A maker of small farm vehicles needs a belt-driven permanent magnet alternator to charge the 12 V battery and feed the lamps. The vehicles work in dust and spray and stand idle for months, so nothing may rub on the rotor to carry current, and charging must start even when the battery is flat.

The unit straddles an engine bracket 84 mm long, hangs there on an M12 pivot bolt, 82 mm from the shaft, and swings to tension the belt. An M8 adjusting bolt sits opposite, 87 mm from the shaft, level with the bracket's front face. One ISO 4183 section A belt runs 43.5 mm ahead of that face on an 82 mm pulley, clockwise seen from the front. At the rear a flexible coupling with an open centre takes torque only, on four M6 screws on a 51 mm circle. The battery lead has a 6.4 mm lug and an 80 A fuse; the ignition and speed wires have M3 rings. The engine is the return.

The maker winds, presses, machines, grinds and assembles. Its suppliers offer sand, gravity and die casting, forging, extrusion, sintering, plastic and rubber moulding, welding, plating and circuit boards.

| Target | Limit |
|---|---|
| Volume | 20,000 a year |
| Works cost | 60 euros |
| Output at 14 V | 50 A at 4,500 rpm (top speed), 25 A at 2,000 |
| Charging starts | by 1,500 rpm |
| Regulated voltage | 13.5 to 14.5 V |
| Draw at rest | 1 mA |
| Air at the engine | -30 to 80 °C, full load lasting |
| Belt pull; shaft torque | 500 N; 5 N m |
| Running life | 5,000 h |
| Width over ears, height, length | 215, 145, 245 mm |
| Mass | 5.5 kg |

# The design

**What the vehicle asks of the machine**

1. **Load cases.** I rate the machine at 57 A, 800 W, for margin over 50 A. Spinning parts are checked at 5,400 rpm, a fifth over top speed. The belt pulls 500 N, 43 mm outside the front bearing's centre, and the bearings stand 73.5 mm apart. The front one therefore carries 500 x 116.5 / 73.5 = 793 N and the rear one 293 N.

**Enough volts when slow, not too many amps when fast**

2. **Stator.** The 145 mm height allows a 125 mm stator with a thin wall round it. It has an 80 mm bore and is 28 mm long. Twelve poles and 36 slots give one slot per pole and phase, and 450 Hz at top speed. The slot necks are 1.4 mm wide and run 4 mm, right through to the bore. Iron left across them would keep the wire out and short-circuit magnet flux.

3. **Magnets.** The winding needs about 0.24 mWb a pole. Spread over a pole face of 20.9 x 28 mm, that is 0.41 T. Ferrite is cheaper, but its remanence is only about 0.4 T, so it would need a longer, heavier machine. I take NdFeB arcs 1.5 mm thick. With them the rotor needs no brushes.

4. **Turns.** Seven turns a slot make 42 a phase, and 4.44 x 450 x 42 x 0.00024 = 20 V at top speed. At 1,500 rpm the peak between phases is 16.4 V. Less 2 V in the rectifier, that leaves 14.4 V. Six turns would leave 12.1 V, too little to charge. Eight would cut the top current by about an eighth, to 51 A when hot, which leaves no margin.

5. **Current limit.** At an estimated 0.14 mH a phase, reactance at top speed is 0.40 ohm. A short circuit then draws about 51 A rms, so the winding limits itself. Each conductor is twelve 0.8 mm wires, 6 mm2 in all, and bends far more easily than one thick wire. Copper fills 45% of the slot.

**Keeping the magnets on**

6. **Rotor.** At 5,400 rpm the magnets press outward with 7,500 x 0.0015 x 0.0382 x 565² = 0.14 MPa. A stainless sleeve 0.5 mm thick carries this at about 11 MPa, plus 4 MPa from its own mass; it yields at about 200 MPa. It leaves a 0.5 mm gap to the stator. The sintered core is a rim on six spokes, which saves mass.

**Regulating a field that cannot be turned down**

7. **Switch the output.** A shunt regulator would short the winding and keep about 51 A flowing even with the lamps off. I use three diodes and three thyristors. The regulator stops feeding the gates at 14.1 V, and each thyristor goes out at its next current zero. With a flat battery the gates are fed from the machine itself.

8. **Where the bridge's heat goes.** At 57 A I estimate 52 W in the diodes and 63 W in the thyristors. A second insulated sink for the thyristors would cost a casting and its bushes. Their cans may be at earth, so I press them into the rear housing, which has 14 cooling ribs inside. The diodes sit in an insulated aluminium sink with 15 radial fins above and below. A thermostat on the housing stops the gates if it overheats.

**Two thin drums and a bare stator**

9. **Housings.** Each holds 4.5 mm of the stator in a bored step, and four M5 bolts pull them together. The 19 mm between them stays bare and cools directly. A full body would add mass and cover that surface. Die-cast A380 suits the volume and gives walls of about 4 mm; sand castings would be thicker. Windows and vents open along the die's pull. The pivot ears stand 85 mm apart. At 84 mm they would leave the bracket no clearance: it may be 0.3 mm too long, the stator half a sheet, 0.25 mm, too short, and each eye's face 0.1 mm out, 0.75 mm in all. Shims at the rear eye fill the play of 0.25 to 1.75 mm. Five go in the box, of 0.1, 0.2, 0.2, 0.5 and 1 mm.

10. **Bearings.** A 6203 in front, rated 9.5 kN, lasts (9.5 / 0.793)³ million turns, or about 6,400 h at top speed. A 6202, at 7.7 kN, would last 3,400 h, so it serves only at the rear. The front bearing fixes the shaft. The rear one slides as the shaft warms, preloaded by a wave washer, with an O-ring against creep.

**One shaft, two drives**

11. **Shaft.** It is C45. Bending at the front bearing is 500 x 43 / 482 = 45 MPa. The front nut clamps pulley, fan, spacers, inner ring and core with about 20 kN against a 24 mm shoulder.

12. **Drives.** A key turns the pulley and two flats turn the rear flange. At 5 N m the key presses on the pulley with 588 N / (2 x 7 mm) = 42 MPa.

13. **Fan.** It sits in front and draws air in at the rear, over the sink first, then over the ribs and winding.

**Live metal near earth**

14. **Terminals.** The battery stud is clamped to the sink metal on metal, so no plastic can relax in the 57 A joint. Glass-filled PPS bushes insulate the sink and the M3 studs. The cover is nylon because live studs pass through it.

**Making**

- Housings, sink, regulator case: die-cast; draft and even walls. Each housing's bearing seat and stator step are bored in one clamping.
- Stator sheets, fan, flat links, retainer, end plates: stamped; one thickness each.
- Slot liners and wedges: cut from aramid paper.
- Rotor core: sintered; one outline along its axis.
- Magnets: pressed, sintered, ground, nickel-plated; plain arcs.
- Shaft: turned, milled, ground; a thread relief and centre holes.
- Pulley: forged, turned, broached. Flange: turned, broached, tapped.
- Battery stud: cold-headed, with a rolled thread.
- Cover, bushes, insulators: moulded; draft, no undercuts.
- Regulator board: from a circuit board supplier, potted in its case.
- Spacers, sleeves and lead tubes: cut from tube.
- Bought: bearings, semiconductors, thermostat, key, O-ring, washers, shims, screws and nuts.

**Assembly**

1. Press the core on the shaft; bond magnets, end plates and sleeve; grind and balance. Add the inner spacer and rear bearing.
2. Line, wind, wedge and varnish the stator.
3. Fit the front bearing and its retainer in the front housing, then the stator.
4. Insert the rotor. The front bearing guides the shaft before the magnets reach the stator.
5. Press the thyristors into the rear housing; add thermostat, wave washer and O-ring. Fit it, drawing the phase leads through, and tighten the bolts crosswise.
6. Fit diodes and studs to the sink. Mount it on its bushes, add tubes, links and regulator, and solder.
7. Add the upper parts of the small terminals and the battery stud's spring washer and sleeve. Fit the cover over them, then the stud's insulator, washers and nuts.
8. Fit spacer, key, fan, pulley and nut, then spacer, flange and nut. Test.

**Check against the brief**

- Volume: the processes chosen suit 20,000 a year; the maker's own hours are still to be worked out.
- Cost: not costed; quotes must be summed against the 60 euros before release. Thyristors in the housing, a one-piece pressed fan and a sintered core serve it.
- Output: to be tested; estimates are 58 A hot at top speed and 33 A at 2,000 rpm.
- Start of charging, also with a flat battery: to be tested; estimate 1,350 rpm.
- Voltage: to be tested; set at 14.1 V.
- Draw at rest: to be tested; estimate 0.7 mA.
- Air temperature: missed on the estimates. Lasting full load near 3,000 rpm in air above about 75 °C opens the thermostat. At top speed and 80 °C it stands at 115 °C, the foot of its band. Before release the fan needs larger blades, to bring the housing's rise near 3,000 rpm from 115 - 75 = 40 K to under 115 - 80 = 35 K; they will take more power from the belt. A heat run must settle both. The blades' new size is still to be worked out; the model has the smaller ones. Grease and seals are to be tested in a start at -30 °C.
- Belt pull and torque: met; 45 MPa in the shaft, doubled for the press fit, and 88 MPa from the nut use 90 / 250 + 88 / 580 = 0.5 of C45's endurance. 42 MPa at the key and under 4 MPa in the pivot eyes compare with yields of 300 and 160 MPa.
- Life: bearing fatigue met at 6,400 h against 5,000 h; grease, dust, spray and months of standing to be tested.
- Size: met; 192 x 130 x 219 mm, within 215 x 145 x 245 mm.
- Mass: to be weighed; estimate 4.7 kg.
- Belt, coupling, terminal and bolt fits: met; a section A groove 43.5 mm ahead of the bracket's front face, four M6 threads on 51 mm, M6 and M3 studs, and holes of 13 and 8.5 mm at 82 and 87 mm from the shaft. Bracket: met if its length keeps within 0.3 mm of 84 mm, which the buyer has yet to confirm; 85 - 84 - 0.75 leaves 0.25 mm.

Weak spots:

- A flat battery at -30 °C may draw 79 A through the 80 A fuse; the buyer must confirm that the fuse holds this, and hasn't yet.
- Without a battery the output comes in pulses of up to about 50 V, fit for filament lamps only. Whether anything else is fed is an open question to the buyer; electronics would need a surge clamp, which the model lacks.
- The flange's threaded holes leave 3 mm to its rim, but only 1 mm at the back face, which must grow from 59 to 63 mm across before release.
- The housings are open, so mud in the vents will trip the thermostat; a splash guard is still to be designed.

design.py (build123d, millimetres) builds the pieces and their assembly, and ends with product, the parts list, where each made piece names the folder of its shop programs. Its other words: bodies: what moves as one, the first standing still; joins: how the copies of a body hold; joints: a tree, each at 0 in the pose drawn; flexible: thin and springy; order: each copy with the way it comes from, and how far; show: about six seconds of the product at work; stands: false if it is held, hung or bolted down; mounted: what a wall, door or bench holds; part_of: the larger machine; in_place: wound, tied or threaded where it sits; yearly: how many are made in a year; spec: the ratings, loads, sizes and flows of such a product; tools: tool points with their payload; harnesses: wires and cables with their ends, holds and runs, cut to length; fills: oil, gas, sand, potting or vacuum in a vessel, not drawn; tolerances: datums, sizes and fits that matter, by piece. Part 1 of 2:

FILE: design.py
"""Permanent magnet alternator, 14 V 800 W, with a V-pulley in front and a flange behind.

The shaft is z of every piece. Stations along it count from the middle of the stator, toward the flange, but those of the front housing toward the pulley.
"""

from math import copysign, cos, radians, sin, tan

from build123d import *


AXIS_HEIGHT = 65
TAP_DRILL = {4: 3.3, 5: 4.2, 6: 5}
CLEAR = {3: 3.2, 4: 4.5, 5: 5.5, 6: 6.6}

# Stator: 36 slots, three phases in star, 42 turns a phase. Deep, narrow slot necks bring a phase to 0.14 mH, and that limits the current:
# warm, it charges from 1350 rpm and gives 15 A at 1650 and 55 A at 3000 rpm; at 4500 rpm it settles at 61 A, from 73 A cold on a flat battery
STEP_D, STACK = 125, 28  # its seat in the housings
STATOR_D = STEP_D - 0.02
GROOVE_W, GROOVE_DEPTH = 3, 1
STATOR_BORE, SLOTS, TOOTH_W, SLOT_MOUTH = 80, 36, 2.4, 1.4
SLOT_IN, SLOT_OUT = 44, 59.2
LINER_T, LINER_L = 0.18, 36
SLOT_TURNS, PHASE_AMPS = 7, 45  # rms at 61 A
WEDGE_W, WEDGE_T = 4.7, 0.5
HEAD_IN, HEAD_OUT, HEAD_ROUND = 44.7, 57, 4  # the winding's two heads
HEAD_REAR, HEAD_FRONT, WIRE_D, STRANDS, TURN_PITCH = 31, 28, 0.8, 12, 1.1

# Rotor: warm, 0.24 mWb a pole gives 20 V a phase at 4500 rpm
POLES, POLE_ARC, MAGNET_T, MAGNET_L = 12, 26, 1.5, STACK - 0.4
CORE_D, CORE_BORE, CORE_HUB_D, CORE_YOKE_D, CORE_SPOKES, CORE_SPOKE_W = 74.8, 18, 28, 66, 6, 3.5
POLE_RIB_W, POLE_RIB_H = 2.3, 0.8  # ribs space the magnets
SLEEVE_D, SLEEVE_T, BOND = 79, 0.5, 0.05
END_PLATE_D, END_PLATE_BORE, END_PLATE_T = SLEEVE_D - 2 * (SLEEVE_T + BOND), CORE_YOKE_D, 1

# Both housings
HOUSING_R, INSIDE_R, RIM, END_WALL = 65, 61, 9.5, 3.5
DRAFT, CORE_DRAFT, EAR_DRAFT, STOCK = 1.5, 3, 1, 0.5
BOLT_R, BOLT_ANGLES, BOSS_W = 66.5, (45, 135, 225, 315), 12.5  # the lower bolts and windows mirror the upper ones
BOLT_CHANNEL_W, BOLT_CHANNEL_END = 7.5, 20
NOTCH_W, NOTCH_IN, SILL_R = 12.5, 56, 1.5
SHAFT_HOLE_D = 28

# Ears: two in line for an M12 pivot bolt, one for the M8 adjusting bolt
PIVOT_X, PIVOT_EYE_D, PIVOT_HOLE_D, PIVOT_SPREAD = 82, 24, 13, 34
ADJUST_X, ADJUST_EYE_D, ADJUST_HOLE_D, ADJUST_SPREAD = 87, 22, 8.5, 29
ARM_T, EAR_WEB, EYE_CHAMFER, CAST_EDGE = 6, 4, 0.5, 0.8
PAD_D, PAD_H = 8, 0.4  # ejector pads
FRONT_PADS, REAR_PADS = [(-73, 12), (-73, -12)], [(77, 13.9), (77, -13.9)]

# Front housing; windows are (angle from the middle of a side, width)
FRONT_L, FRONT_CORNER, FRONT_BOSS = 47, 12, 32
FRONT_WINDOWS, FRONT_SILL, FRONT_WINDOW_IN = [(10, 8.5), (22.5, 8)], 21, 55.5
FRONT_EYE, FRONT_ARM, FRONT_ARM_END, FRONT_EYE_END, FRONT_GUSSET_R = 37, 39, 49, 49.5, 65.3
FRONT_BEARING, FRONT_SEAT = (17, 40, 12), 31.5  # ISO 15 size 6203
FRONT_MOUTH = FRONT_SEAT + 0.2  # the outer ring stands proud of its boss, so that the retainer clamps it
RETAINER_D, RETAINER_BORE, RETAINER_T, RETAINER_SCREW_R = 64, 34, 2, 26
RETAINER_ANGLES, RETAINER_TAP = (0, 120, 240), 10
FRONT_VENTS = [(a, 31, 47, 20) for a in range(30, 360, 60)]  # angle, from, to, half angle

# Rear housing
REAR_L, REAR_CORNER, REAR_BOSS = 46, 8, 37.5
REAR_WINDOWS, REAR_SILL, REAR_WINDOW_IN = [(13.5, 11), (27.5, 10)], 18.5, 57.8
REAR_EYE, REAR_ARM, REAR_ARM_END, REAR_EYE_END = 48, 49, 59.5, 63.5  # 85 between the pivot eyes, for a bracket of 84 and shims
REAR_GUSSET_R, GUSSET_GAP = 68.7, 29
REAR_BEARING, REAR_SEAT, REAR_FACED_D = (15, 35, 11), 30.5, 45  # ISO 15 size 6202
WAVE_WASHER, REAR_FLOAT = (29, 34.6, 0.4), 1.7  # 3.8 high when free, it preloads the bearings
O_RING_BORE, O_RING_CORD, O_RING_Z = 34.5, 1.5, 36  # keeps the sliding outer ring from creeping
O_GROOVE_D, O_GROOVE_W = O_RING_BORE + 2 * O_RING_CORD, 2
REAR_VENTS = [*[(a, 24, 36, 15) for a in (-3, 77, 267, 307)], (152, 24, 36, 10), *[(a, 42.5, 53, 10) for a in (54, 137, 212)]]
RIB_ANGLES, RIB_T, RIB_DRAFT = [*range(-3, 140, 20), 152, *range(167, 250, 20)], 3.3, 2  # cooling ribs inside the end wall
RIB_STEP, RIB_END, RIB_OUT, RIB_OUT_END = 40.5, 20, 55, 36  # tall inside the winding, low behind it
RING_RIB_R = 39  # between the two rows of vents
POST_D, PLATE_POST_D, POST_TAP = 8, 10, 8.5

# Cover
COVER_R, COVER_RIM, COVER_FACE, COVER_CORNER, COVER_WALL = 57, 48.5, 75, 7, 2
HUB_FOOT_R, HUB_TOP_R, HUB_TOP, HUB_HOLE_D = 19, 15, 83, 23
BULGE_FOOT, BULGE_TOP, BULGE_EDGE = 66, 88, 3
BULGE = [(-38, -7, 4), (-39.5, -13, 4), (-50.5, -32, 14), (-29, -46.5, 14), (0, -38, 12), (28, -34, 12), (45, -22, 7), (41, -9, 4), (42, 2.5, 6)]  # x, y, corner radius
BULGE_HOLE, BULGE_HOLE_D = (33.5, -6), 3.5
VENT_MIDDLE, VENT_PITCH, VENT_IN, VENT_OUT = 97, 21.5, 22, 50
NARROW_VENT, WIDE_VENT, SQUARE_VENT = (4.5, 9.5), (8, 12), (6, 10)  # widths at the inner and outer end
COVER_SCREWS, COVER_SEAT = [(49.5, -16), (49.5, -100)], 70  # radius, angle

# Terminals; places are (radius, angle)
BATTERY_AT, BATTERY_TIP = (45, VENT_MIDDLE + 2 * VENT_PITCH), 100
BATTERY_BOSS_D, BATTERY_BOSS_TOP = 19, 78.5
STUD_HEAD_H, STUD_COLLAR_D, STUD_KNURL_D, STUD_HOLE_D = 2.5, 15, 6.5, 6.4
STUD_SHANK_D, STUD_THREAD_L = 5.35, 25
STUD_SLEEVE_D, STUD_SLEEVE_BORE = 9, 6.4
IGNITION_AT, SPEED_AT = (44.5, 94), (42, 56)
TERMINAL_BUSH_D, TERMINAL_SQUARE, TERMINAL_FLOOR, RING_T = 10, 5.6, 2, 0.8

# Bridge: at 57 A three diodes give 52 W to the finned positive sink, and three thyristors 63 W to the ribbed rear housing, which is their earth
PLATE_T, PLATE_SEAT, POSITIVE_Z = 4, 55, 59
PLATE_OUT, PLATE_IN, PLATE_ARC, PLATE_CORNER, GATE_FLAT = 53, 33, (-4, 206), 2, 52.6
CELL_ANGLES, DIODE_R, THYRISTOR_R = (37, 117, 187), 43, 29
FIN_IN, FIN_OUT, FIN_T, FIN_ABOVE, FIN_BELOW = 18, 35.5, (1.6, 2.4), 7, 10
FIN_ANGLES = [a for a in range(2, PLATE_ARC[1], 10) if all(abs(a - cell) > 10 for cell in CELL_ANGLES)]
END_FIN_ANGLE, END_FIN_RADII, END_FIN_ABOVE = 210, (42.5, 46.5, 50.5), 10  # a comb past the last diode
CELL_D, CELL_H, CELL_SEAT_D, CELL_PIN_D, GATE_OFFSET, GATE_TOP = 12.79, 4, 12.7, 2, 4.5, 58  # knurled half-inch press-fit cans
THYRISTOR_Z, CELL_BOSS_D, CELL_BOSS_END, KNOCK_OUT_D, CELL_CHAMFER = REAR_L - CELL_H, 19, 39.5, 5, 0.3
THERMOSTAT_AT, THERMOSTAT_Z, THERMOSTAT_H, THERMOSTAT_STUD = (33, 218), 47.5, 7, 5
LEAD_R, LEAD_TURN, LEAD_GAP_D, LEAD_HOLE_D = 50, -13, 6.5, 3.6
LINK_Z, LINK_T, LINK_W, PIN_PLAY = 66, 2, 8, 0.3
LEAD_TUBE_D, LEAD_TUBE_T, LEAD_TUBE_L = 6, 0.4, LINK_Z - HEAD_REAR
PLATE_SCREWS = [(43.5, 6), (43.5, 75), (43.5, 160)]
BUSH_D, BUSH_SPIGOT_D, BUSH_H = 10, 6.6, POSITIVE_Z - PLATE_SEAT

# Regulator: a board potted in a die-cast case
BOARD_SIZE, BOARD_CORNER, CASE_AT, CASE_Z = (50, 24, 1.6), 3, (6, -28), 56
CASE_WALL, CASE_FLOOR, CASE_LEDGE, CASE_H = 2, 1.5, 4, 10
CASE_EARS, CASE_EAR_W, CASE_EAR_T = [(32.5, 6), (-32.5, -6)], 9, 2.5

# Fan: each blade stands on a chord, FAN_CHORD from the axis
FAN_BLADES, FAN_T, FAN_H, FAN_BEND_R, FAN_PHASE = 12, 1.5, 11.5, 1.5, 13
FAN_CHORD, BLADE_FROM, BLADE_TO, SPOKE_TIP_W, SPOKE_ROOT = 36.5, 24, 43, 2.5, 14

# Pulley: ISO 4183 section A
PULLEY_D, PULLEY_W, PULLEY_L = 82, 20, 28
BELT_W, BELT_ANGLE, BELT_DEPTH = 13, 34, 12
PULLEY_HUB_D, PULLEY_HUB_L, PULLEY_DISH_D, PULLEY_MOUTH_D = 32, 14, 53, 79
KEY_W, KEY_L, KEY_SUNK, KEYWAY_TOP = 5, 12, 3, 10.8  # DIN 6885

# Flange
FLANGE_D, FLANGE_T, FLANGE_Z, FLANGE_PCD, ROTOR_TURN = 63, 3, 104.5, 51, 20
FLANGE_BACK_R, FLANGE_BACK_H = 29.5, 3  # behind its rim it is thicker, for the M6 threads and the seat
FLANGE_BORE, FLANGE_BORE_AF, FLANGE_PLAY = 13, 10.5, 0.05

# Shaft
SPACER_D, SPACER_L, FLANGE_SPACER_D, SLIP = 24, FRONT_SEAT - STACK / 2, 20, 0.1
FRONT_SEAT_END, REAR_SEAT_END = FRONT_SEAT + FRONT_BEARING[2], REAR_SEAT + REAR_BEARING[2] + REAR_FLOAT
FLANGE_SPACER_L = FLANGE_Z - FLANGE_BACK_H - REAR_SEAT - REAR_BEARING[2]
FAN_Z = -(FRONT_SEAT_END + SPACER_L + FAN_T)
KEY_Z = FAN_Z + 1 - KEY_L / 2
FRONT_TIP, FRONT_SHOULDER, FRONT_THREAD = -100, -75, 16
REAR_TIP, REAR_SHOULDER, REAR_THREAD, REAR_RUNOUT = 119, 106.5, 10, 2.3  # a plain run-out centres the lock washer
SHAFT_PITCH, RELIEF_L, RELIEF_DEPTH, TIP_CHAMFER, LEAD_IN = 1.5, 3, 1.1, 1, 0.5
PULLEY_SEAT_D, CORE_SEAT_D, COLLAR_D, TAIL_D = 16.97, CORE_BORE + 0.03, 21, 14.9
CORE_STOP_D, CORE_STOP_END = SPACER_D, REAR_SEAT - 2.5  # takes the pulley nut's 20 kN from the core
FLANGE_SEAT_D, FLATS_AF = FLANGE_BORE - FLANGE_PLAY, FLANGE_BORE_AF - FLANGE_PLAY
FLATS_FROM, FLATS_RUNOUT = FLANGE_Z - FLANGE_BACK_H - 0.5, 3
CENTRE_D, CENTRE_ANGLE = 4.5, 60
CENTRE_DEPTH = CENTRE_D / 2 / tan(radians(CENTRE_ANGLE / 2))

# Standard parts, by thread
HEX_AF = {3: 5.5, 5: 8, 6: 10, 10: 16, 16: 24}
NUT_H = {3: 2.4, 6: 5.2, 10: 8.4, 16: 14.8}
BOLT_HEAD_H = {3: 2, 5: 3.5}
WASHER = {3: (3.2, 7, 0.5), 6: (6.4, 12, 1.6)}
CONICAL_WASHER = {4: (4.3, 9, 1), 6: (6.4, 14, 1.5)}  # pressed flat
LOCK_WASHER = {3: (3.1, 6.2, 0.8), 5: (5.1, 9.2, 1.2), 6: (6.1, 11.8, 1.6), 10: (10.2, 18.1, 2.2), 16: (16.2, 27.4, 3.5)}
FLANGE_NUT_D, FLANGE_NUT_H, LONG_NUT_H = 14.2, 6, 5

UP = (Align.CENTER, Align.CENTER, Align.MIN)


def polar(radius, angle):
    return radius * cos(radians(angle)), radius * sin(radians(angle))


def turned(point, angle):
    return tuple(Vector(point).rotate(Axis.Z, angle))[:2]


def lean(height, angle=DRAFT):
    return height * tan(radians(angle))


def spots(places):
    return [polar(*place) for place in places]


BOLTS = [polar(BOLT_R, a) for a in BOLT_ANGLES]
RETAINER_SCREWS = [polar(RETAINER_SCREW_R, a) for a in RETAINER_ANGLES]
DIODES = [polar(DIODE_R, a) for a in CELL_ANGLES]
THYRISTORS = [polar(THYRISTOR_R, a) for a in CELL_ANGLES]
LEADS = [polar(LEAD_R, a + LEAD_TURN) for a in CELL_ANGLES]
BOARD_SCREWS = [(CASE_AT[0] + x, CASE_AT[1] + y) for x, y in CASE_EARS]
SMALL_STUDS = spots([IGNITION_AT, SPEED_AT])
POSTS = {PLATE_SEAT: spots(PLATE_SCREWS), CASE_Z: BOARD_SCREWS, COVER_SEAT - COVER_WALL: spots(COVER_SCREWS)}
PLATE_TOP = POSITIVE_Z + PLATE_T
STUD_SLEEVE_L = BATTERY_BOSS_TOP - PLATE_TOP - RING_T - CONICAL_WASHER[6][2]
TAG_Z = PLATE_TOP + TERMINAL_FLOOR + WASHER[3][2] + LOCK_WASHER[3][2] + NUT_H[3]
PARTING = RIM - STOCK


def outline(corners):
    """A face through (x, y) or (x, y, corner radius)."""
    with BuildSketch() as sketch:
        with BuildLine():
            Polyline([c[:2] for c in corners], close=True)
        make_face()
        for x, y, radius in (c for c in corners if len(c) == 3):
            fillet(sketch.vertices().sort_by_distance((x, y, 0))[0], radius)
    return sketch.sketch


def revolved(corners, arc=360):
    """A solid about z through (r, z) or (r, z, corner radius)."""
    with BuildPart() as body:
        with BuildSketch(Plane.XZ):
            add(outline(corners))
        revolve(axis=Axis.Z, revolution_arc=arc)
    return body.part


def drafted(face, start, end, angle=DRAFT):
    """A prism that narrows from z = start to z = end."""
    prism = Solid.extrude(Pos(0, 0, start) * face.face(), (0, 0, end - start))
    return prism.draft(prism.faces().sort_by(Axis.Z)[1:-1], Plane((0, 0, start), z_dir=(0, 0, end - start)), angle)


def ring(bore, outside, height):
    with BuildPart() as body:
        with BuildSketch():
            Circle(outside / 2)
            Circle(bore / 2, mode=Mode.SUBTRACT)
        extrude(amount=height)
    return body.part


def rod(d, start, end):
    return revolved([(0, start), (d / 2, start), (d / 2, end), (0, end)])


def tapped_hole(d, mouth, depth):
    """A blind thread from z = mouth, toward +z if depth is positive, with the drilled hole beyond it."""
    way, core = depth / abs(depth), TAP_DRILL[d] / 2
    end = mouth + depth
    return revolved([(0, mouth), (d / 2, mouth), (d / 2, end), (core, end), (core, end + 2 * way), (0, end + 3 * way)])


# Housings


def shell(length, corner, boss_top, pockets):
    """The solid drum with its four bolt bosses and the pockets of its windows."""
    shoulder = HOUSING_R - lean(boss_top - PARTING)
    with BuildPart() as drum:
        with BuildSketch(mode=Mode.PRIVATE) as plan:
            Circle(HOUSING_R)
            with PolarLocations(BOLT_R - BOSS_W / 2, len(BOLTS), BOLT_ANGLES[0]):
                RectangleRounded(2 * BOSS_W, BOSS_W, 4.5)
            fillet([v for v in plan.vertices() if abs(Vector(v).length - HOUSING_R) < 0.01 and abs(v.Y) > 1], 2.5)
        add(drafted(plan.sketch, PARTING, boss_top))
        add(revolved([(0, boss_top), (shoulder, boss_top), (shoulder - lean(length - boss_top, CORE_DRAFT), length, corner), (0, length)]))
        skin = drum.part.shell()
        add(pockets, mode=Mode.SUBTRACT)
        fillet([e for e in drum.edges(Select.NEW) if skin.distance_to(e @ 0.5) < 0.01], CAST_EDGE)
    return drum.part


def room(length, corner, boss_top, bolt_hole, bearing, seat, seat_end):
    """The inside of a housing as cast: round the winding, the bearing boss and the bolts."""
    floor, bore, boss = length - END_WALL, bearing[1] / 2 - STOCK, bearing[1] / 2 + 4
    mouth, step, pin = seat - STOCK, STACK / 2, (bolt_hole - STOCK) / 2
    with BuildPart() as inside:
        add(revolved([(0, PARTING), (INSIDE_R + lean(step - PARTING, CORE_DRAFT), PARTING), (INSIDE_R - lean(floor - step, CORE_DRAFT), floor, corner - 3),
                      (boss + lean(floor - mouth, CORE_DRAFT), floor, 1.5), (boss, mouth), (bore, mouth), (bore - lean(seat_end - seat), seat_end - STOCK, CAST_EDGE), (0, seat_end - STOCK)]))
        with BuildSketch(mode=Mode.PRIVATE) as channel:
            with Locations((BOLT_R - BOLT_CHANNEL_W / 2, 0)):
                SlotCenterToCenter(BOLT_CHANNEL_W, BOLT_CHANNEL_W)
        with PolarLocations(0, len(BOLTS), BOLT_ANGLES[0]):
            add(drafted(channel.sketch, PARTING, BOLT_CHANNEL_END, CORE_DRAFT))
        with Locations([(*spot, BOLT_CHANNEL_END) for spot in BOLTS]):
            Cone(pin, pin - lean(boss_top - BOLT_CHANNEL_END), boss_top - BOLT_CHANNEL_END, align=UP)
    return inside.part


def under_ear(gusset_r, arm):
    """The free room between the rim and an ear's arms."""
    return revolved([(gusset_r, PARTING), (2 * HOUSING_R, PARTING), (2 * HOUSING_R, arm), (gusset_r + lean(arm - PARTING, 2.5), arm)])


def ear(x, eye_d, spread, gusset_r, arm, arm_end, pocket_floor):
    """Two arms that run from gussets on the drum to an eye at (x, 0)."""
    flank = Vector(x, 0) + Vector(polar(eye_d / 2, 90 - spread))
    root = flank + Vector(polar(48, 180 - spread))
    inner = eye_d / 2 - lean(arm_end - PARTING, EAR_DRAFT) - ARM_T
    apex, back = x + inner / sin(radians(spread)), 36
    with BuildPart() as arms:
        add(drafted(outline([(44, -28), (root.X, -root.Y, 2), (flank.X, -flank.Y), (flank.X, flank.Y), (root.X, root.Y, 2), (44, 28)]), PARTING, arm_end, EAR_DRAFT))
        pocket = [(u, side * lean(apex - u, spread)) for u, side in ((back, -1), (x - 5, -1), (x - 5, 1), (back, 1))]
        add(drafted(outline(pocket), arm_end, pocket_floor, CORE_DRAFT), mode=Mode.SUBTRACT)
        fillet(arms.edges().group_by(Axis.Z)[-1], CAST_EDGE)
        add(under_ear(gusset_r, arm), mode=Mode.SUBTRACT)
    return arms.part


def eye(d, face, arm, end):
    start = face - STOCK
    return revolved([(0, start), (d / 2 - lean(arm - start), start), (d / 2, arm), (d / 2 - lean(end - arm, EAR_DRAFT), end, CAST_EDGE), (0, end)])


def eye_core(d, face, arm, end):
    start, waist = face - STOCK, d / 2 - 1
    return revolved([(0, start), (waist + lean(arm - start, 2), start), (waist, arm), (waist + lean(end - arm, 2), end), (0, end)])


def eye_cut(eye_d, d, face, end):
    """The spot face and the chamfered hole of an eye."""
    spot = eye_d / 2 + STOCK
    return revolved([(0, face - STOCK), (spot, face - STOCK), (spot, face), (d / 2 + EYE_CHAMFER, face), (d / 2, face + EYE_CHAMFER), (d / 2, end), (0, end)])


def window(inner, width, sill, top, corner=2, flare=3):
    """A pocket along the pull that opens the drum's side and shoulder."""
    outer = HOUSING_R + 10
    wide = width / 2 + lean(outer - inner, flare)
    return drafted(outline([(inner, -width / 2, corner), (outer, -wide), (outer, wide), (inner, width / 2, corner)]), top, sill)


def windows(sides, row, inner, sill, top, **shape):
    """The same row of windows, with round sill corners, on each side of the drum."""
    pockets = {angle: window(inner, width, sill, top, **shape) for angle, width in row}
    return [Rot(0, 0, side + way * angle) * pocket.fillet(SILL_R, pocket.faces().sort_by(Axis.Z)[0].edges().sort_by(Axis.X)[:-1])
            for angle, pocket in pockets.items() for side in sides for way in (1, -1)]


def vents(length, row):
    return [Rot(0, 0, angle) * drafted(outline([(r, side * lean(r, half_angle), 3) for r, side in ((inner, -1), (outer, -1), (outer, 1), (inner, 1))]),
                                       length, length - END_WALL - 1, CORE_DRAFT) for angle, inner, outer, half_angle in row]


def shaft_hole(length, d):
    return revolved([(0, length - 7), (d / 2 - lean(7, CORE_DRAFT), length - 7), (d / 2, length), (0, length)])


def post(foot, top, d=POST_D):
    root = d / 2 + lean(abs(top - foot))
    return revolved([(0, foot), (root + CAST_EDGE, foot), (root, foot + copysign(CAST_EDGE, top - foot)), (d / 2, top), (0, top)])


def seat_cuts(bearing, seat, seat_end, faced_d):
    """The stator's step, and the faced mouth and the bore of a bearing seat."""
    step, bore, faced = STEP_D / 2, bearing[1] / 2, faced_d / 2
    return [revolved([(0, RIM), (step + LEAD_IN, RIM), (step, RIM + LEAD_IN), (step, STACK / 2), (0, STACK / 2)]),
            revolved([(0, seat - STOCK), (faced, seat - STOCK), (faced, seat), (bore + LEAD_IN, seat), (bore, seat + LEAD_IN), (bore, seat_end), (0, seat_end)])]


FRONT_BORE, REAR_BORE = (FRONT_BEARING, FRONT_MOUTH, FRONT_SEAT_END), (REAR_BEARING, REAR_SEAT, REAR_SEAT_END)
FRONT_ROOM = (FRONT_L, FRONT_CORNER, FRONT_BOSS, TAP_DRILL[5], *FRONT_BORE)
REAR_ROOM = (REAR_L, REAR_CORNER, REAR_BOSS, CLEAR[5], *REAR_BORE)
FRONT_EYES = [(PIVOT_X, PIVOT_EYE_D, PIVOT_HOLE_D), (-ADJUST_X, ADJUST_EYE_D, ADJUST_HOLE_D)]


def front_casting():
    with BuildPart() as casting:
        add(shell(FRONT_L, FRONT_CORNER, FRONT_BOSS, windows((90, 270), FRONT_WINDOWS, FRONT_WINDOW_IN, FRONT_SILL, FRONT_L)))
        add(ear(PIVOT_X, PIVOT_EYE_D, PIVOT_SPREAD, FRONT_GUSSET_R, FRONT_ARM, FRONT_ARM_END, FRONT_ARM))
        add(ear(ADJUST_X, ADJUST_EYE_D, ADJUST_SPREAD, FRONT_GUSSET_R, FRONT_ARM, FRONT_ARM_END, FRONT_ARM + EAR_WEB), rotation=(0, 0, 180))
        with Locations(FRONT_PADS):
            add(rod(PAD_D, FRONT_ARM - PAD_H, FRONT_ARM))
        for x, eye_d, hole_d in FRONT_EYES:
            with Locations((x, 0)):
                add(eye(eye_d, FRONT_EYE, FRONT_ARM, FRONT_EYE_END))
                add(eye_core(hole_d, FRONT_EYE, FRONT_ARM, FRONT_EYE_END), mode=Mode.SUBTRACT)
        add(room(*FRONT_ROOM), mode=Mode.SUBTRACT)
        with Locations(RETAINER_SCREWS):
            add(post(FRONT_L - END_WALL, FRONT_MOUTH - STOCK))
        with PolarLocations(0, len(BOLTS), BOLT_ANGLES[0]):
            add(window(NOTCH_IN, NOTCH_W, FRONT_BOSS, FRONT_L, corner=5), mode=Mode.SUBTRACT)
        add([*vents(FRONT_L, FRONT_VENTS), shaft_hole(FRONT_L, SHAFT_HOLE_D)], mode=Mode.SUBTRACT)
    return casting.part


def make_front_housing():
    with BuildPart() as housing:
        add(front_casting())
        split(bisect_by=Plane.XY.offset(RIM))
        add(seat_cuts(*FRONT_BORE, RETAINER_D), mode=Mode.SUBTRACT)
        for x, eye_d, hole_d in FRONT_EYES:
            with Locations((x, 0)):
                add(eye_cut(eye_d, hole_d, FRONT_EYE, FRONT_EYE_END), mode=Mode.SUBTRACT)
        with Locations(BOLTS):
            add(rod(5, BOLT_CHANNEL_END, FRONT_BOSS), mode=Mode.SUBTRACT)
        with Locations(RETAINER_SCREWS):
            add(tapped_hole(4, FRONT_MOUTH, RETAINER_TAP), mode=Mode.SUBTRACT)
    return housing.part


def cooling_rib(root):
    """Runs outward from the radius root, in the air that the fan draws through the end wall."""
    clear, foot, floor = REAR_FACED_D / 2 + 1, REAR_SEAT + 1, REAR_L - END_WALL
    with BuildPart() as rib:
        add(drafted(outline([(root, -RIB_T / 2), (RIB_OUT, -RIB_T / 2), (RIB_OUT, RIB_T / 2), (root, RIB_T / 2)]), floor, RIB_END, RIB_DRAFT))
        add(revolved([(0, floor), (0, foot), (clear, foot), (clear + lean(foot - RIB_END, CORE_DRAFT), RIB_END), (RIB_STEP, RIB_END),
                      (RIB_STEP + lean(RIB_OUT_END - RIB_END, CORE_DRAFT), RIB_OUT_END, 2), (RIB_OUT + 1, RIB_OUT_END), (RIB_OUT + 1, floor)]), mode=Mode.INTERSECT)
    return rib.part


def ring_rib():
    """Ties the cooling ribs, and leads the thyristors' heat round the end wall."""
    floor = REAR_L - END_WALL
    root, tip = RIB_T / 2, RIB_T / 2 - lean(floor - RIB_OUT_END, CORE_DRAFT)
    return revolved([(RING_RIB_R - root, floor), (RING_RIB_R + root, floor), (RING_RIB_R + tip, RIB_OUT_END), (RING_RIB_R - tip, RIB_OUT_END)])


def cell_core():
    """A thyristor's pocket as cast, and the hole through which it is driven out."""
    floor, seat, hole = THYRISTOR_Z + STOCK, CELL_SEAT_D / 2 - STOCK, KNOCK_OUT_D / 2
    return revolved([(0, CELL_BOSS_END), (hole + lean(floor - CELL_BOSS_END, CORE_DRAFT), CELL_BOSS_END), (hole, floor), (seat - lean(CELL_H, CORE_DRAFT), floor), (seat, REAR_L), (0, REAR_L)])


def rear_casting():
    seat_in, seat_out = COVER_R - 2.5, COVER_R + 0.3
    with BuildPart() as casting:
        add(ear(PIVOT_X, PIVOT_EYE_D, PIVOT_SPREAD, REAR_GUSSET_R, REAR_ARM, REAR_ARM_END, REAR_BOSS + 2))
        add(window(INSIDE_R - 5, GUSSET_GAP, PARTING, REAR_BOSS + 2, flare=0), mode=Mode.SUBTRACT)
        add(revolved([(0, PARTING), (COVER_R - 1, PARTING), (COVER_R - 1, COVER_RIM), (COVER_R + 0.6, COVER_RIM), (COVER_R + 1.2, REAR_ARM_END), (0, REAR_ARM_END)]), mode=Mode.SUBTRACT)
        add(shell(REAR_L, REAR_CORNER, REAR_BOSS, windows((90, 180, 270), REAR_WINDOWS, REAR_WINDOW_IN, REAR_SILL, REAR_L, corner=2.5, flare=6)))
        add(revolved([(seat_in - 0.2, REAR_L - 1), (seat_out + 0.2, REAR_L - 1), (seat_out, COVER_RIM), (seat_in, COVER_RIM)]))  # the cover's seat
        with Locations(REAR_PADS):
            add(rod(ARM_T - 1, REAR_ARM - PAD_H, REAR_ARM))
        with Locations((PIVOT_X, 0)):
            add(eye(PIVOT_EYE_D, REAR_EYE, REAR_ARM, REAR_EYE_END))
            add(eye_core(PIVOT_HOLE_D, REAR_EYE, REAR_ARM, REAR_EYE_END), mode=Mode.SUBTRACT)
        add([room(*REAR_ROOM), *vents(REAR_L, REAR_VENTS), shaft_hole(REAR_L, SHAFT_HOLE_D)], mode=Mode.SUBTRACT)
        for top, places in POSTS.items():
            with Locations(places):
                add(post(REAR_L, top, PLATE_POST_D if top == PLATE_SEAT else POST_D))
        with Locations(polar(*THERMOSTAT_AT)):
            add(post(REAR_L, THERMOSTAT_Z, PLATE_POST_D))
        with Locations(THYRISTORS):
            add(post(REAR_L - END_WALL, CELL_BOSS_END, CELL_BOSS_D))
            add(cell_core(), mode=Mode.SUBTRACT)
        add([Rot(0, 0, a) * cooling_rib(THYRISTOR_R + KNOCK_OUT_D / 2 + 1 if a in CELL_ANGLES else REAR_BEARING[1] / 2 + 2) for a in RIB_ANGLES])
        add(ring_rib())
        with PolarLocations(0, len(BOLTS), BOLT_ANGLES[0]):
            add(window(NOTCH_IN, NOTCH_W, REAR_BOSS, COVER_RIM, corner=5), mode=Mode.SUBTRACT)
        with Locations(LEADS):
            add(shaft_hole(REAR_L, LEAD_GAP_D), mode=Mode.SUBTRACT)
    return casting.part


def make_rear_housing():
    with BuildPart() as housing:
        add(rear_casting())
        split(bisect_by=Plane.XY.offset(RIM))
        add([*seat_cuts(*REAR_BORE, REAR_FACED_D), rod(O_GROOVE_D, O_RING_Z - O_GROOVE_W / 2, O_RING_Z + O_GROOVE_W / 2)], mode=Mode.SUBTRACT)
        with Locations(THYRISTORS):
            add(rod(CELL_SEAT_D, THYRISTOR_Z, REAR_L), mode=Mode.SUBTRACT)
        with Locations([(*spot, REAR_L) for spot in THYRISTORS]):
            CounterSinkHole(CELL_SEAT_D / 2, CELL_SEAT_D / 2 + CELL_CHAMFER, depth=1, counter_sink_angle=90)
        with Locations(polar(*THERMOSTAT_AT)):
            add(rod(4, REAR_L - END_WALL, THERMOSTAT_Z), mode=Mode.SUBTRACT)
        with Locations((PIVOT_X, 0)):
            add(eye_cut(PIVOT_EYE_D, PIVOT_HOLE_D, REAR_EYE, REAR_EYE_END), mode=Mode.SUBTRACT)
        with Locations((PIVOT_X, 0, REAR_EYE_END)):
            CounterSinkHole(PIVOT_HOLE_D / 2, PIVOT_HOLE_D / 2 + EYE_CHAMFER, depth=10, counter_sink_angle=90)
        with Locations(BOLTS):
            add(rod(CLEAR[5], BOLT_CHANNEL_END, REAR_BOSS), mode=Mode.SUBTRACT)
        for top, places in POSTS.items():
            with Locations(places):
                add(tapped_hole(4, top, -POST_TAP), mode=Mode.SUBTRACT)
    return housing.part


def make_retainer():
    with BuildPart() as retainer:
        add(ring(RETAINER_BORE, RETAINER_D, RETAINER_T))
        with Locations(RETAINER_SCREWS):
            Hole(CLEAR[4] / 2)
    return retainer.part


# Stator


SLOT_FLARE = 180 / SLOTS
SLOT_CENTRE = (SLOT_OUT + TOOTH_W / 2) / (1 + sin(radians(SLOT_FLARE)))


def slot(inset=0, start=SLOT_IN):
    """A round-bottomed slot on +x between parallel teeth, less inset at its sides and bottom."""
    back, far = polar(SLOT_OUT - SLOT_CENTRE - inset, 90 + SLOT_FLARE)
    end = SLOT_CENTRE + back
    near = far - lean(end - start, SLOT_FLARE)
    with BuildSketch() as sketch:
        with BuildLine():
            Polyline((end, far), (start, near), (start, -near), (end, -far))
            ThreePointArc((end, -far), (SLOT_OUT - inset, 0), (end, far))
        make_face()
    return sketch.sketch


def make_stator_core(stock=0):
    with BuildPart() as core:
        with BuildSketch():
            Circle(STATOR_D / 2 + stock)
            Circle(STATOR_BORE / 2, mode=Mode.SUBTRACT)
            with PolarLocations(0, SLOTS):
                add(slot(), mode=Mode.SUBTRACT)
            with PolarLocations(SLOT_IN, SLOTS):
                Rectangle(2 * (SLOT_IN - STATOR_BORE / 2) + 1, SLOT_MOUTH, mode=Mode.SUBTRACT)  # through to the bore
            with PolarLocations(STATOR_D / 2, SLOTS, 180 / SLOTS):
                Rectangle(2 * GROOVE_DEPTH, GROOVE_W, mode=Mode.SUBTRACT)
        extrude(amount=STACK / 2, both=True)
    return core.part


def make_slot_liner():
    with BuildPart() as liner:
        with BuildSketch():
            add(slot())
            add(slot(LINER_T), mode=Mode.SUBTRACT)
        extrude(amount=LINER_L / 2, both=True)
    return liner.part


def make_slot_wedge():
    with BuildPart() as wedge:
        Box(WEDGE_W, LINER_L, WEDGE_T, align=UP)
    return wedge.part


def make_winding():
    """The room that the wire fills, with the outer turns of both heads."""
    with BuildPart() as winding:
        with BuildSketch():
            with PolarLocations(0, SLOTS):
                add(slot(LINER_T, SLOT_IN + WEDGE_T))
        extrude(amount=LINER_L / 2, both=True)
        with BuildSketch(Plane.XZ):
            for way, end in ((1, HEAD_REAR), (-1, HEAD_FRONT)):
                add(outline([(HEAD_IN, way * LINER_L / 2), (HEAD_OUT, way * LINER_L / 2), (HEAD_OUT, way * end, HEAD_ROUND), (HEAD_IN, way * end, HEAD_ROUND / 2)]))
                turns = int((end - HEAD_ROUND - LINER_L / 2) / TURN_PITCH)
                side = [(HEAD_OUT, end - HEAD_ROUND - k * TURN_PITCH) for k in range(turns)]
                shoulder = [Vector(HEAD_OUT - HEAD_ROUND, end - HEAD_ROUND) + Vector(polar(HEAD_ROUND, a)) for a in (16, 32, 48)]
                with Locations([(r, way * z) for r, z, *_ in side + shoulder]):
                    Circle(WIRE_D / 2)
        revolve(axis=Axis.Z)
    return winding.part


# Rotor


def shaft_profile():
    """(r, z) from the pulley end to the flange end."""
    front, rear, seat, tail = FRONT_THREAD / 2, REAR_THREAD / 2, PULLEY_SEAT_D / 2, TAIL_D / 2
    front_journal, rear_journal = FRONT_BEARING[0] / 2, REAR_BEARING[0] / 2
    journal_start, journal_end = -FRONT_SEAT_END, REAR_SEAT_END
    return [(front - TIP_CHAMFER, FRONT_TIP), (front, FRONT_TIP + TIP_CHAMFER), (front, FRONT_SHOULDER - RELIEF_L),
            (front - RELIEF_DEPTH, FRONT_SHOULDER - RELIEF_L), (front - RELIEF_DEPTH, FRONT_SHOULDER), (front, FRONT_SHOULDER),
            (seat, FRONT_SHOULDER + LEAD_IN), (seat, journal_start), (front_journal, journal_start), (front_journal, -STACK / 2),
            (CORE_SEAT_D / 2, -STACK / 2 + 2), (CORE_SEAT_D / 2, STACK / 2), (CORE_STOP_D / 2, STACK / 2), (CORE_STOP_D / 2, CORE_STOP_END),
            (COLLAR_D / 2, CORE_STOP_END), (COLLAR_D / 2, REAR_SEAT),
            (rear_journal, REAR_SEAT), (rear_journal, journal_end), (tail, journal_end), (tail, FLATS_FROM), (FLANGE_SEAT_D / 2, FLATS_FROM),
            (FLANGE_SEAT_D / 2, REAR_SHOULDER - LEAD_IN), (FLANGE_SEAT_D / 2 - LEAD_IN, REAR_SHOULDER), (rear, REAR_SHOULDER),
            (rear, REAR_TIP - TIP_CHAMFER), (rear - TIP_CHAMFER, REAR_TIP)]


def make_shaft():
    with BuildPart() as shaft:
        add(revolved([(0, FRONT_TIP + CENTRE_DEPTH), (CENTRE_D / 2, FRONT_TIP), *shaft_profile(), (CENTRE_D / 2, REAR_TIP), (0, REAR_TIP - CENTRE_DEPTH)]))
        with BuildSketch(Plane.YZ.offset(FRONT_BEARING[0] / 2 - KEY_SUNK)):
            with Locations((0, KEY_Z)):
                SlotOverall(KEY_L, KEY_W, rotation=90)
        extrude(amount=KEY_W, mode=Mode.SUBTRACT)
        with BuildSketch(Plane.YZ):  # two flats drive the flange
            with Locations([(side * (FLATS_AF / 2 + FLATS_RUNOUT), (FLATS_FROM + REAR_TIP) / 2) for side in (1, -1)]):
                SlotCenterToCenter(REAR_TIP - FLATS_FROM, 2 * FLATS_RUNOUT, rotation=90)
        extrude(amount=TAIL_D, both=True, mode=Mode.SUBTRACT)
    return shaft.part


def core_windows():
    with BuildSketch() as sketch:
        Circle(CORE_YOKE_D / 2)
        Circle(CORE_HUB_D / 2, mode=Mode.SUBTRACT)
        with PolarLocations(CORE_D / 4, CORE_SPOKES):
            Rectangle(CORE_D / 2, CORE_SPOKE_W, mode=Mode.SUBTRACT)
        fillet(sketch.vertices(), 3)
    return sketch.sketch


def core_outline():
    with BuildSketch() as sketch:
        Circle(CORE_D / 2)
        with PolarLocations(CORE_D / 2, POLES, 180 / POLES):
            RectangleRounded(2 * POLE_RIB_H, POLE_RIB_W, 0.3)
    return sketch.sketch


def make_rotor_core():
    with BuildPart() as core:
        with BuildSketch():
            add(core_outline())
            add(core_windows(), mode=Mode.SUBTRACT)
        extrude(amount=STACK)
        Hole(CORE_BORE / 2)
        chamfer(core.edges(Select.LAST).filter_by(GeomType.CIRCLE), LEAD_IN)
    return core.part


def make_magnet():
    with BuildPart() as magnet:
        with BuildSketch(Plane.XZ.rotated((0, 0, -POLE_ARC / 2))):
            with Locations((CORE_D / 2 + BOND + MAGNET_T / 2, 0)):
                Rectangle(MAGNET_T, MAGNET_L)
        revolve(axis=Axis.Z, revolution_arc=POLE_ARC)
    return magnet.part


def make_sleeve():
    return ring(SLEEVE_D - 2 * SLEEVE_T, SLEEVE_D, STACK + 2 * END_PLATE_T)


def make_end_plate():
    return ring(END_PLATE_BORE, END_PLATE_D, END_PLATE_T)


def make_spacer():
    return ring(FRONT_BEARING[0] + SLIP, SPACER_D, SPACER_L)


def make_flange_spacer():
    return ring(REAR_BEARING[0] + SLIP, FLANGE_SPACER_D, FLANGE_SPACER_L)


FAN_ANGLES = [FAN_PHASE + k * 360 / FAN_BLADES for k in range(FAN_BLADES)]
FAN_FOLD = FAN_CHORD - FAN_T - FAN_BEND_R
FAN_STAR = [turned(p, a) for a in FAN_ANGLES for p in ((BLADE_TO, FAN_FOLD - SPOKE_TIP_W), (BLADE_TO, FAN_FOLD), (SPOKE_ROOT, FAN_FOLD))]


def make_fan():
    with BuildPart() as blade:
        with BuildSketch(Plane.YZ.offset(BLADE_FROM)):
            with Locations((FAN_FOLD, FAN_T + FAN_BEND_R)):
                Circle(FAN_T + FAN_BEND_R)
                Circle(FAN_BEND_R, mode=Mode.SUBTRACT)
                Rectangle(FAN_H, FAN_H, align=(Align.MIN, Align.MAX), mode=Mode.INTERSECT)
            with Locations((FAN_CHORD, FAN_H)):
                Rectangle(FAN_T, FAN_H - FAN_T - FAN_BEND_R, align=Align.MAX)
        extrude(amount=BLADE_TO - BLADE_FROM)
    with BuildPart() as fan:
        with BuildSketch():
            add(outline(FAN_STAR))
            Circle((FRONT_BEARING[0] + SLIP) / 2, mode=Mode.SUBTRACT)
            Rectangle(KEYWAY_TOP, KEY_W + 2 * SLIP, align=(Align.MIN, Align.CENTER), mode=Mode.SUBTRACT)
        extrude(amount=FAN_T)
        with PolarLocations(0, FAN_BLADES, FAN_PHASE):
            add(blade.part)
    return fan.part


def make_pulley():
    bore, hub, rim, dish, mouth = FRONT_BEARING[0] / 2, PULLEY_HUB_D / 2, PULLEY_D / 2, PULLEY_DISH_D / 2, PULLEY_MOUTH_D / 2
    back, middle = PULLEY_L - PULLEY_W, PULLEY_L - PULLEY_W / 2
    root = BELT_W / 2 - lean(BELT_DEPTH, BELT_ANGLE / 2)
    with BuildPart() as pulley:
        add(revolved([(bore, 0), (hub, 0), (hub, back, 0.8), (rim, back), (rim, PULLEY_L), (mouth, PULLEY_L),
                      (dish, PULLEY_L - lean(mouth - dish, BELT_ANGLE / 2)), (dish, PULLEY_HUB_L, 0.4), (bore, PULLEY_HUB_L)]))
        by_radius = pulley.edges().filter_by(GeomType.CIRCLE).filter_by(lambda e: e.is_closed).group_by(SortBy.RADIUS)
        chamfer(by_radius[0] + by_radius[-1], LEAD_IN)
        add(revolved([(rim, middle - BELT_W / 2), (rim, middle + BELT_W / 2), (rim - BELT_DEPTH, middle + root), (rim - BELT_DEPTH, middle - root)]), mode=Mode.SUBTRACT)
        Box(KEYWAY_TOP, KEY_W, PULLEY_HUB_L, align=(Align.MIN, Align.CENTER, Align.MIN), mode=Mode.SUBTRACT)
    return pulley.part


FLANGE_HOLES = [polar(FLANGE_PCD / 2, a) for a in range(0, 360, 90)]


def make_flange():
    with BuildPart() as flange:
        add(revolved([(0, -FLANGE_BACK_H), (FLANGE_BACK_R, -FLANGE_BACK_H), (FLANGE_D / 2, 0), (FLANGE_D / 2, FLANGE_T), (0, FLANGE_T)]))
        with BuildSketch(Plane.XY.offset(-FLANGE_BACK_H)):
            Circle(FLANGE_BORE / 2)
            Rectangle(FLANGE_D, FLANGE_BORE_AF, mode=Mode.INTERSECT)
        extrude(amount=FLANGE_BACK_H + FLANGE_T, mode=Mode.SUBTRACT)
        with Locations(FLANGE_HOLES):
            Hole(6 / 2)  # M6
    return flange.part


# Cover


def teardrop(widths, inset=0):
    """A radial slot on +x with round ends."""
    small, large = widths[0] / 2, widths[1] / 2
    near, far = VENT_IN + small, VENT_OUT - large
    back = (large - small) / (far - near)
    ends = [(near, small - inset), (far, large - inset)]
    a, b = ((x - r * back, r * (1 - back**2) ** 0.5) for x, r in ends)
    with BuildSketch() as sketch:
        with BuildLine():
            Line(a, b)
            ThreePointArc(b, (VENT_OUT - inset, 0), (b[0], -b[1]))
            Line((b[0], -b[1]), (a[0], -a[1]))
            ThreePointArc((a[0], -a[1]), (VENT_IN + inset, 0), a)
        make_face()
    return sketch.sketch


def cover_form(inset=0):
    """The cover as a solid; with the wall as inset, the room inside it."""
    r, face = COVER_R - inset, COVER_FACE - inset
    with BuildPart() as form:
        with BuildSketch(mode=Mode.PRIVATE) as plan:
            add(outline(BULGE))
            if inset:
                offset(amount=-inset)
        add(drafted(plan.sketch, BULGE_FOOT, BULGE_TOP - inset))
        fillet(form.faces().sort_by(Axis.Z)[-1].edges(), BULGE_EDGE - inset)
        add(revolved([(0, HUB_TOP - inset), (HUB_TOP_R + inset, HUB_TOP - inset), (HUB_TOP_R + 1 + inset, BULGE_TOP), (0, BULGE_TOP)]), mode=Mode.SUBTRACT)
        add(revolved([(0, COVER_RIM), (r, COVER_RIM), (r - lean(face - COVER_RIM), face, COVER_CORNER - inset), (HUB_FOOT_R - 0.6 * inset, face, 2 + inset),
                      (HUB_TOP_R - 0.6 * inset, HUB_TOP - inset, 2.5 - inset), (0, HUB_TOP - inset)]))
        for radius, angle in COVER_SCREWS:
            with BuildSketch(mode=Mode.PRIVATE) as recess:
                with Locations((radius + 5, 0)):
                    SlotCenterToCenter(10, 9.5 + 2 * inset)
            add(drafted(recess.sketch, COVER_FACE, COVER_SEAT - inset, CORE_DRAFT), rotation=(0, 0, angle), mode=Mode.SUBTRACT)
    return form.part


def make_cover():
    oblong = outline([(r, side * w / 2, 2) for r, w, side in ((VENT_IN + 1, SQUARE_VENT[0], -1), (VENT_OUT - 2, SQUARE_VENT[1], -1),
                                                              (VENT_OUT - 2, SQUARE_VENT[1], 1), (VENT_IN + 1, SQUARE_VENT[0], 1))])
    from_middle = [oblong, oblong, teardrop(WIDE_VENT), teardrop(NARROW_VENT), teardrop(NARROW_VENT)]
    with BuildPart() as cover:
        add(cover_form())
        add(cover_form(COVER_WALL), mode=Mode.SUBTRACT)
        with BuildSketch(Plane.XY.offset(COVER_FACE)):
            for k in range(-4, 5):
                add(from_middle[abs(k)], rotation=VENT_MIDDLE + k * VENT_PITCH)
            with Locations(SMALL_STUDS):
                Circle(4.5)
        extrude(amount=-COVER_WALL - 0.5, mode=Mode.SUBTRACT)
        Hole(HUB_HOLE_D / 2)
        with Locations(BULGE_HOLE):
            Hole(BULGE_HOLE_D / 2)
        with Locations(spots(COVER_SCREWS)):
            Hole(CLEAR[4] / 2)
    return cover.part


# Bridge, terminals and regulator


def plate_outline():
    """A horseshoe round the shaft, notched for the three phase leads."""
    start, end = PLATE_ARC
    with BuildSketch() as sketch:
        with BuildLine():
            for radius in (PLATE_IN, PLATE_OUT):
                CenterArc((0, 0), radius, start, end - start)
            for angle in PLATE_ARC:
                Line(polar(PLATE_IN, angle), polar(PLATE_OUT, angle))
        make_face()
        with Locations([Rot(0, 0, a + LEAD_TURN) * Pos(LEAD_R + 5, 0) for a in CELL_ANGLES]):
            SlotCenterToCenter(10, LEAD_GAP_D, mode=Mode.SUBTRACT)
        fillet([v for v in sketch.vertices() if min(abs(Vector(v).length - r) for r in (PLATE_IN, PLATE_OUT)) < 0.01], PLATE_CORNER)
        split(bisect_by=Plane.XZ.offset(-GATE_FLAT))
    return sketch.sketch


def hex_pocket(d, floor, mouth):
    """Takes the head of a bolt and keeps it from turning."""
    flat = HEX_AF[d] / 2 + SLIP / 2 + lean(abs(mouth - floor), 2)
    return drafted(outline([polar(flat / cos(radians(30)), a) for a in range(0, 360, 60)]), mouth, floor, 2)


def square(side):
    return outline([(x * side / 2, y * side / 2, CAST_EDGE) for x, y in ((-1, -1), (1, -1), (1, 1), (-1, 1))])


def sink_casting():
    tip, root = FIN_T[0] / 2, FIN_T[1] / 2
    fin = outline([(FIN_IN, -tip), (FIN_OUT, -root), (FIN_OUT, root), (FIN_IN, tip)])
    cored = {CELL_SEAT_D - 2 * STOCK: DIODES, STUD_HOLE_D - 2 * STOCK: [polar(*BATTERY_AT)], BUSH_SPIGOT_D + 2 * SLIP: spots(PLATE_SCREWS)}
    with BuildPart() as sink:
        add(drafted(plate_outline(), 0, PLATE_T, CORE_DRAFT))
        add([Rot(0, 0, a) * drafted(fin, 0, end) for a in FIN_ANGLES for end in (FIN_ABOVE, -FIN_BELOW)])
        add([Rot(0, 0, END_FIN_ANGLE + 90) * Pos(-(FIN_IN + FIN_OUT) / 2, -r) * drafted(fin, 0, end) for r in END_FIN_RADII for end in (END_FIN_ABOVE, -FIN_BELOW)])
        with Locations(polar(*BATTERY_AT)):
            add(revolved([(0, 0), (STUD_COLLAR_D / 2, 0), (STUD_COLLAR_D / 2 - lean(STUD_HEAD_H, CORE_DRAFT), -STUD_HEAD_H), (0, -STUD_HEAD_H)]))
            add(hex_pocket(6, 0, -STUD_HEAD_H), mode=Mode.SUBTRACT)
        for d, places in cored.items():
            with Locations(places):
                Cone(d / 2, d / 2 + lean(PLATE_T, CORE_DRAFT), PLATE_T, align=UP, mode=Mode.SUBTRACT)
        with Locations(SMALL_STUDS):
            add(drafted(square(TERMINAL_SQUARE + 3 * SLIP), 0, PLATE_T, 2), mode=Mode.SUBTRACT)
    return sink.part


def make_positive_plate():
    with BuildPart() as sink:
        add(sink_casting())
        for d, places in {CELL_SEAT_D: DIODES, STUD_HOLE_D: [polar(*BATTERY_AT)]}.items():
            with Locations(places):
                Hole(d / 2)
    return sink.part


def make_phase_link():
    path = [(THYRISTOR_R, 0), (DIODE_R, 0), polar(LEAD_R, LEAD_TURN)]
    with BuildPart() as link:
        with BuildSketch() as strip:
            for a, b in zip(path, path[1:]):
                SlotCenterPoint((Vector(a) + Vector(b)) / 2, b, LINK_W)
            fillet(strip.vertices().sort_by_distance((DIODE_R - LINK_W / 2, -LINK_W / 2, 0))[0], PLATE_CORNER)
        extrude(amount=LINK_T)
        with BuildSketch():
            with Locations((THYRISTOR_R, 0)):
                SlotCenterToCenter(2 * PIN_PLAY, CELL_PIN_D + PIN_PLAY)  # takes up the play of the sink
        extrude(amount=LINK_T, mode=Mode.SUBTRACT)
        with Locations((DIODE_R, 0)):
            Hole((CELL_PIN_D + PIN_PLAY) / 2)
        with Locations(path[-1]):
            Hole(LEAD_HOLE_D / 2)
    return link.part


def make_lead_tube():
    """Keeps a phase lead off the rear housing and the sink; the link rests on it."""
    return ring(LEAD_TUBE_D - 2 * LEAD_TUBE_T, LEAD_TUBE_D, LEAD_TUBE_L)


def collar(bore, d, height):
    return revolved([(bore / 2, 0), (d / 2, 0), (d / 2 - lean(height, 1), height), (bore / 2 + lean(height, 1), height)])

def make_plate_bush():
    spigot_l = PLATE_T / 2 - 0.2
    with BuildPart() as bush:
        add([collar(CLEAR[4], BUSH_D, BUSH_H), Pos(0, 0, -spigot_l) * ring(CLEAR[4], BUSH_SPIGOT_D, spigot_l)])
    return bush.part


def make_terminal_bush():
    """Its square spigot sits in the sink, and its pocket holds the head of a small stud."""
    bore, mouth = CLEAR[3] / 2, -TERMINAL_FLOOR - BOLT_HEAD_H[3] - 0.5
    with BuildPart() as bush:
        add(revolved([(0, 0), (TERMINAL_BUSH_D / 2, 0), (TERMINAL_BUSH_D / 2 + lean(mouth, 1), mouth), (0, mouth)]))
        add(drafted(square(TERMINAL_SQUARE), 0, PLATE_T - 0.3, 1))
        add(hex_pocket(3, -TERMINAL_FLOOR, mouth), mode=Mode.SUBTRACT)
        add(revolved([(0, mouth), (bore + lean(-mouth, 1), mouth), (bore, 0), (bore + lean(PLATE_T, 1), PLATE_T), (0, PLATE_T)]), mode=Mode.SUBTRACT)
    return bush.part


def make_insulating_washer():
    return collar(CLEAR[3], TERMINAL_BUSH_D, TERMINAL_FLOOR)


def make_battery_insulator():
    """A collar round the stud's sleeve; its tail lies in a vent of the cover and keeps it from turning."""
    bore, rim = STUD_SLEEVE_D / 2 + 2 * SLIP, BATTERY_BOSS_D / 2
    with BuildPart() as insulator:
        for inset, height in ((0.2, -COVER_WALL + 0.5), (-0.5, 1)):
            with BuildSketch(Plane.XY.offset(COVER_FACE)):
                with Locations((-BATTERY_AT[0], 0)):
                    add(teardrop(WIDE_VENT, inset))
                Rectangle(2 * bore + 1, BATTERY_BOSS_D, mode=Mode.SUBTRACT)
            extrude(amount=height)
        add(revolved([(bore, COVER_FACE), (rim, COVER_FACE), (rim - 0.2, BATTERY_BOSS_TOP, 1), (bore + 0.1, BATTERY_BOSS_TOP)]))
    return insulator.part


def make_stud_sleeve():
    """Through it the flange nut clamps the stud to the sink, metal on metal."""
    return ring(STUD_SLEEVE_BORE, STUD_SLEEVE_D, STUD_SLEEVE_L)


STUD_L = BATTERY_TIP - POSITIVE_Z


def stud_shank(thread_d=6):
    knurl, shank, start = STUD_KNURL_D / 2, STUD_SHANK_D / 2, STUD_L - STUD_THREAD_L
    return [(knurl, 0), (knurl, PLATE_T - 0.5), (shank, PLATE_T + 0.5), (shank, start - 0.5), (thread_d / 2, start), (thread_d / 2, STUD_L - 0.6), (2.4, STUD_L), (0, STUD_L)]


def make_battery_stud():
    with BuildPart() as stud:
        with BuildSketch():
            RegularPolygon(HEX_AF[6] / 2, 6, major_radius=False)
        extrude(amount=-STUD_HEAD_H)
        add(revolved([(0, 0), *stud_shank()]))
    return stud.part


def board_outline(margin=0):
    with BuildSketch() as sketch:
        RectangleRounded(BOARD_SIZE[0] + 2 * margin, BOARD_SIZE[1] + 2 * margin, BOARD_CORNER + margin)
    return sketch.sketch


def make_regulator_board():
    with BuildPart() as board:
        extrude(board_outline(), BOARD_SIZE[2])
    return board.part
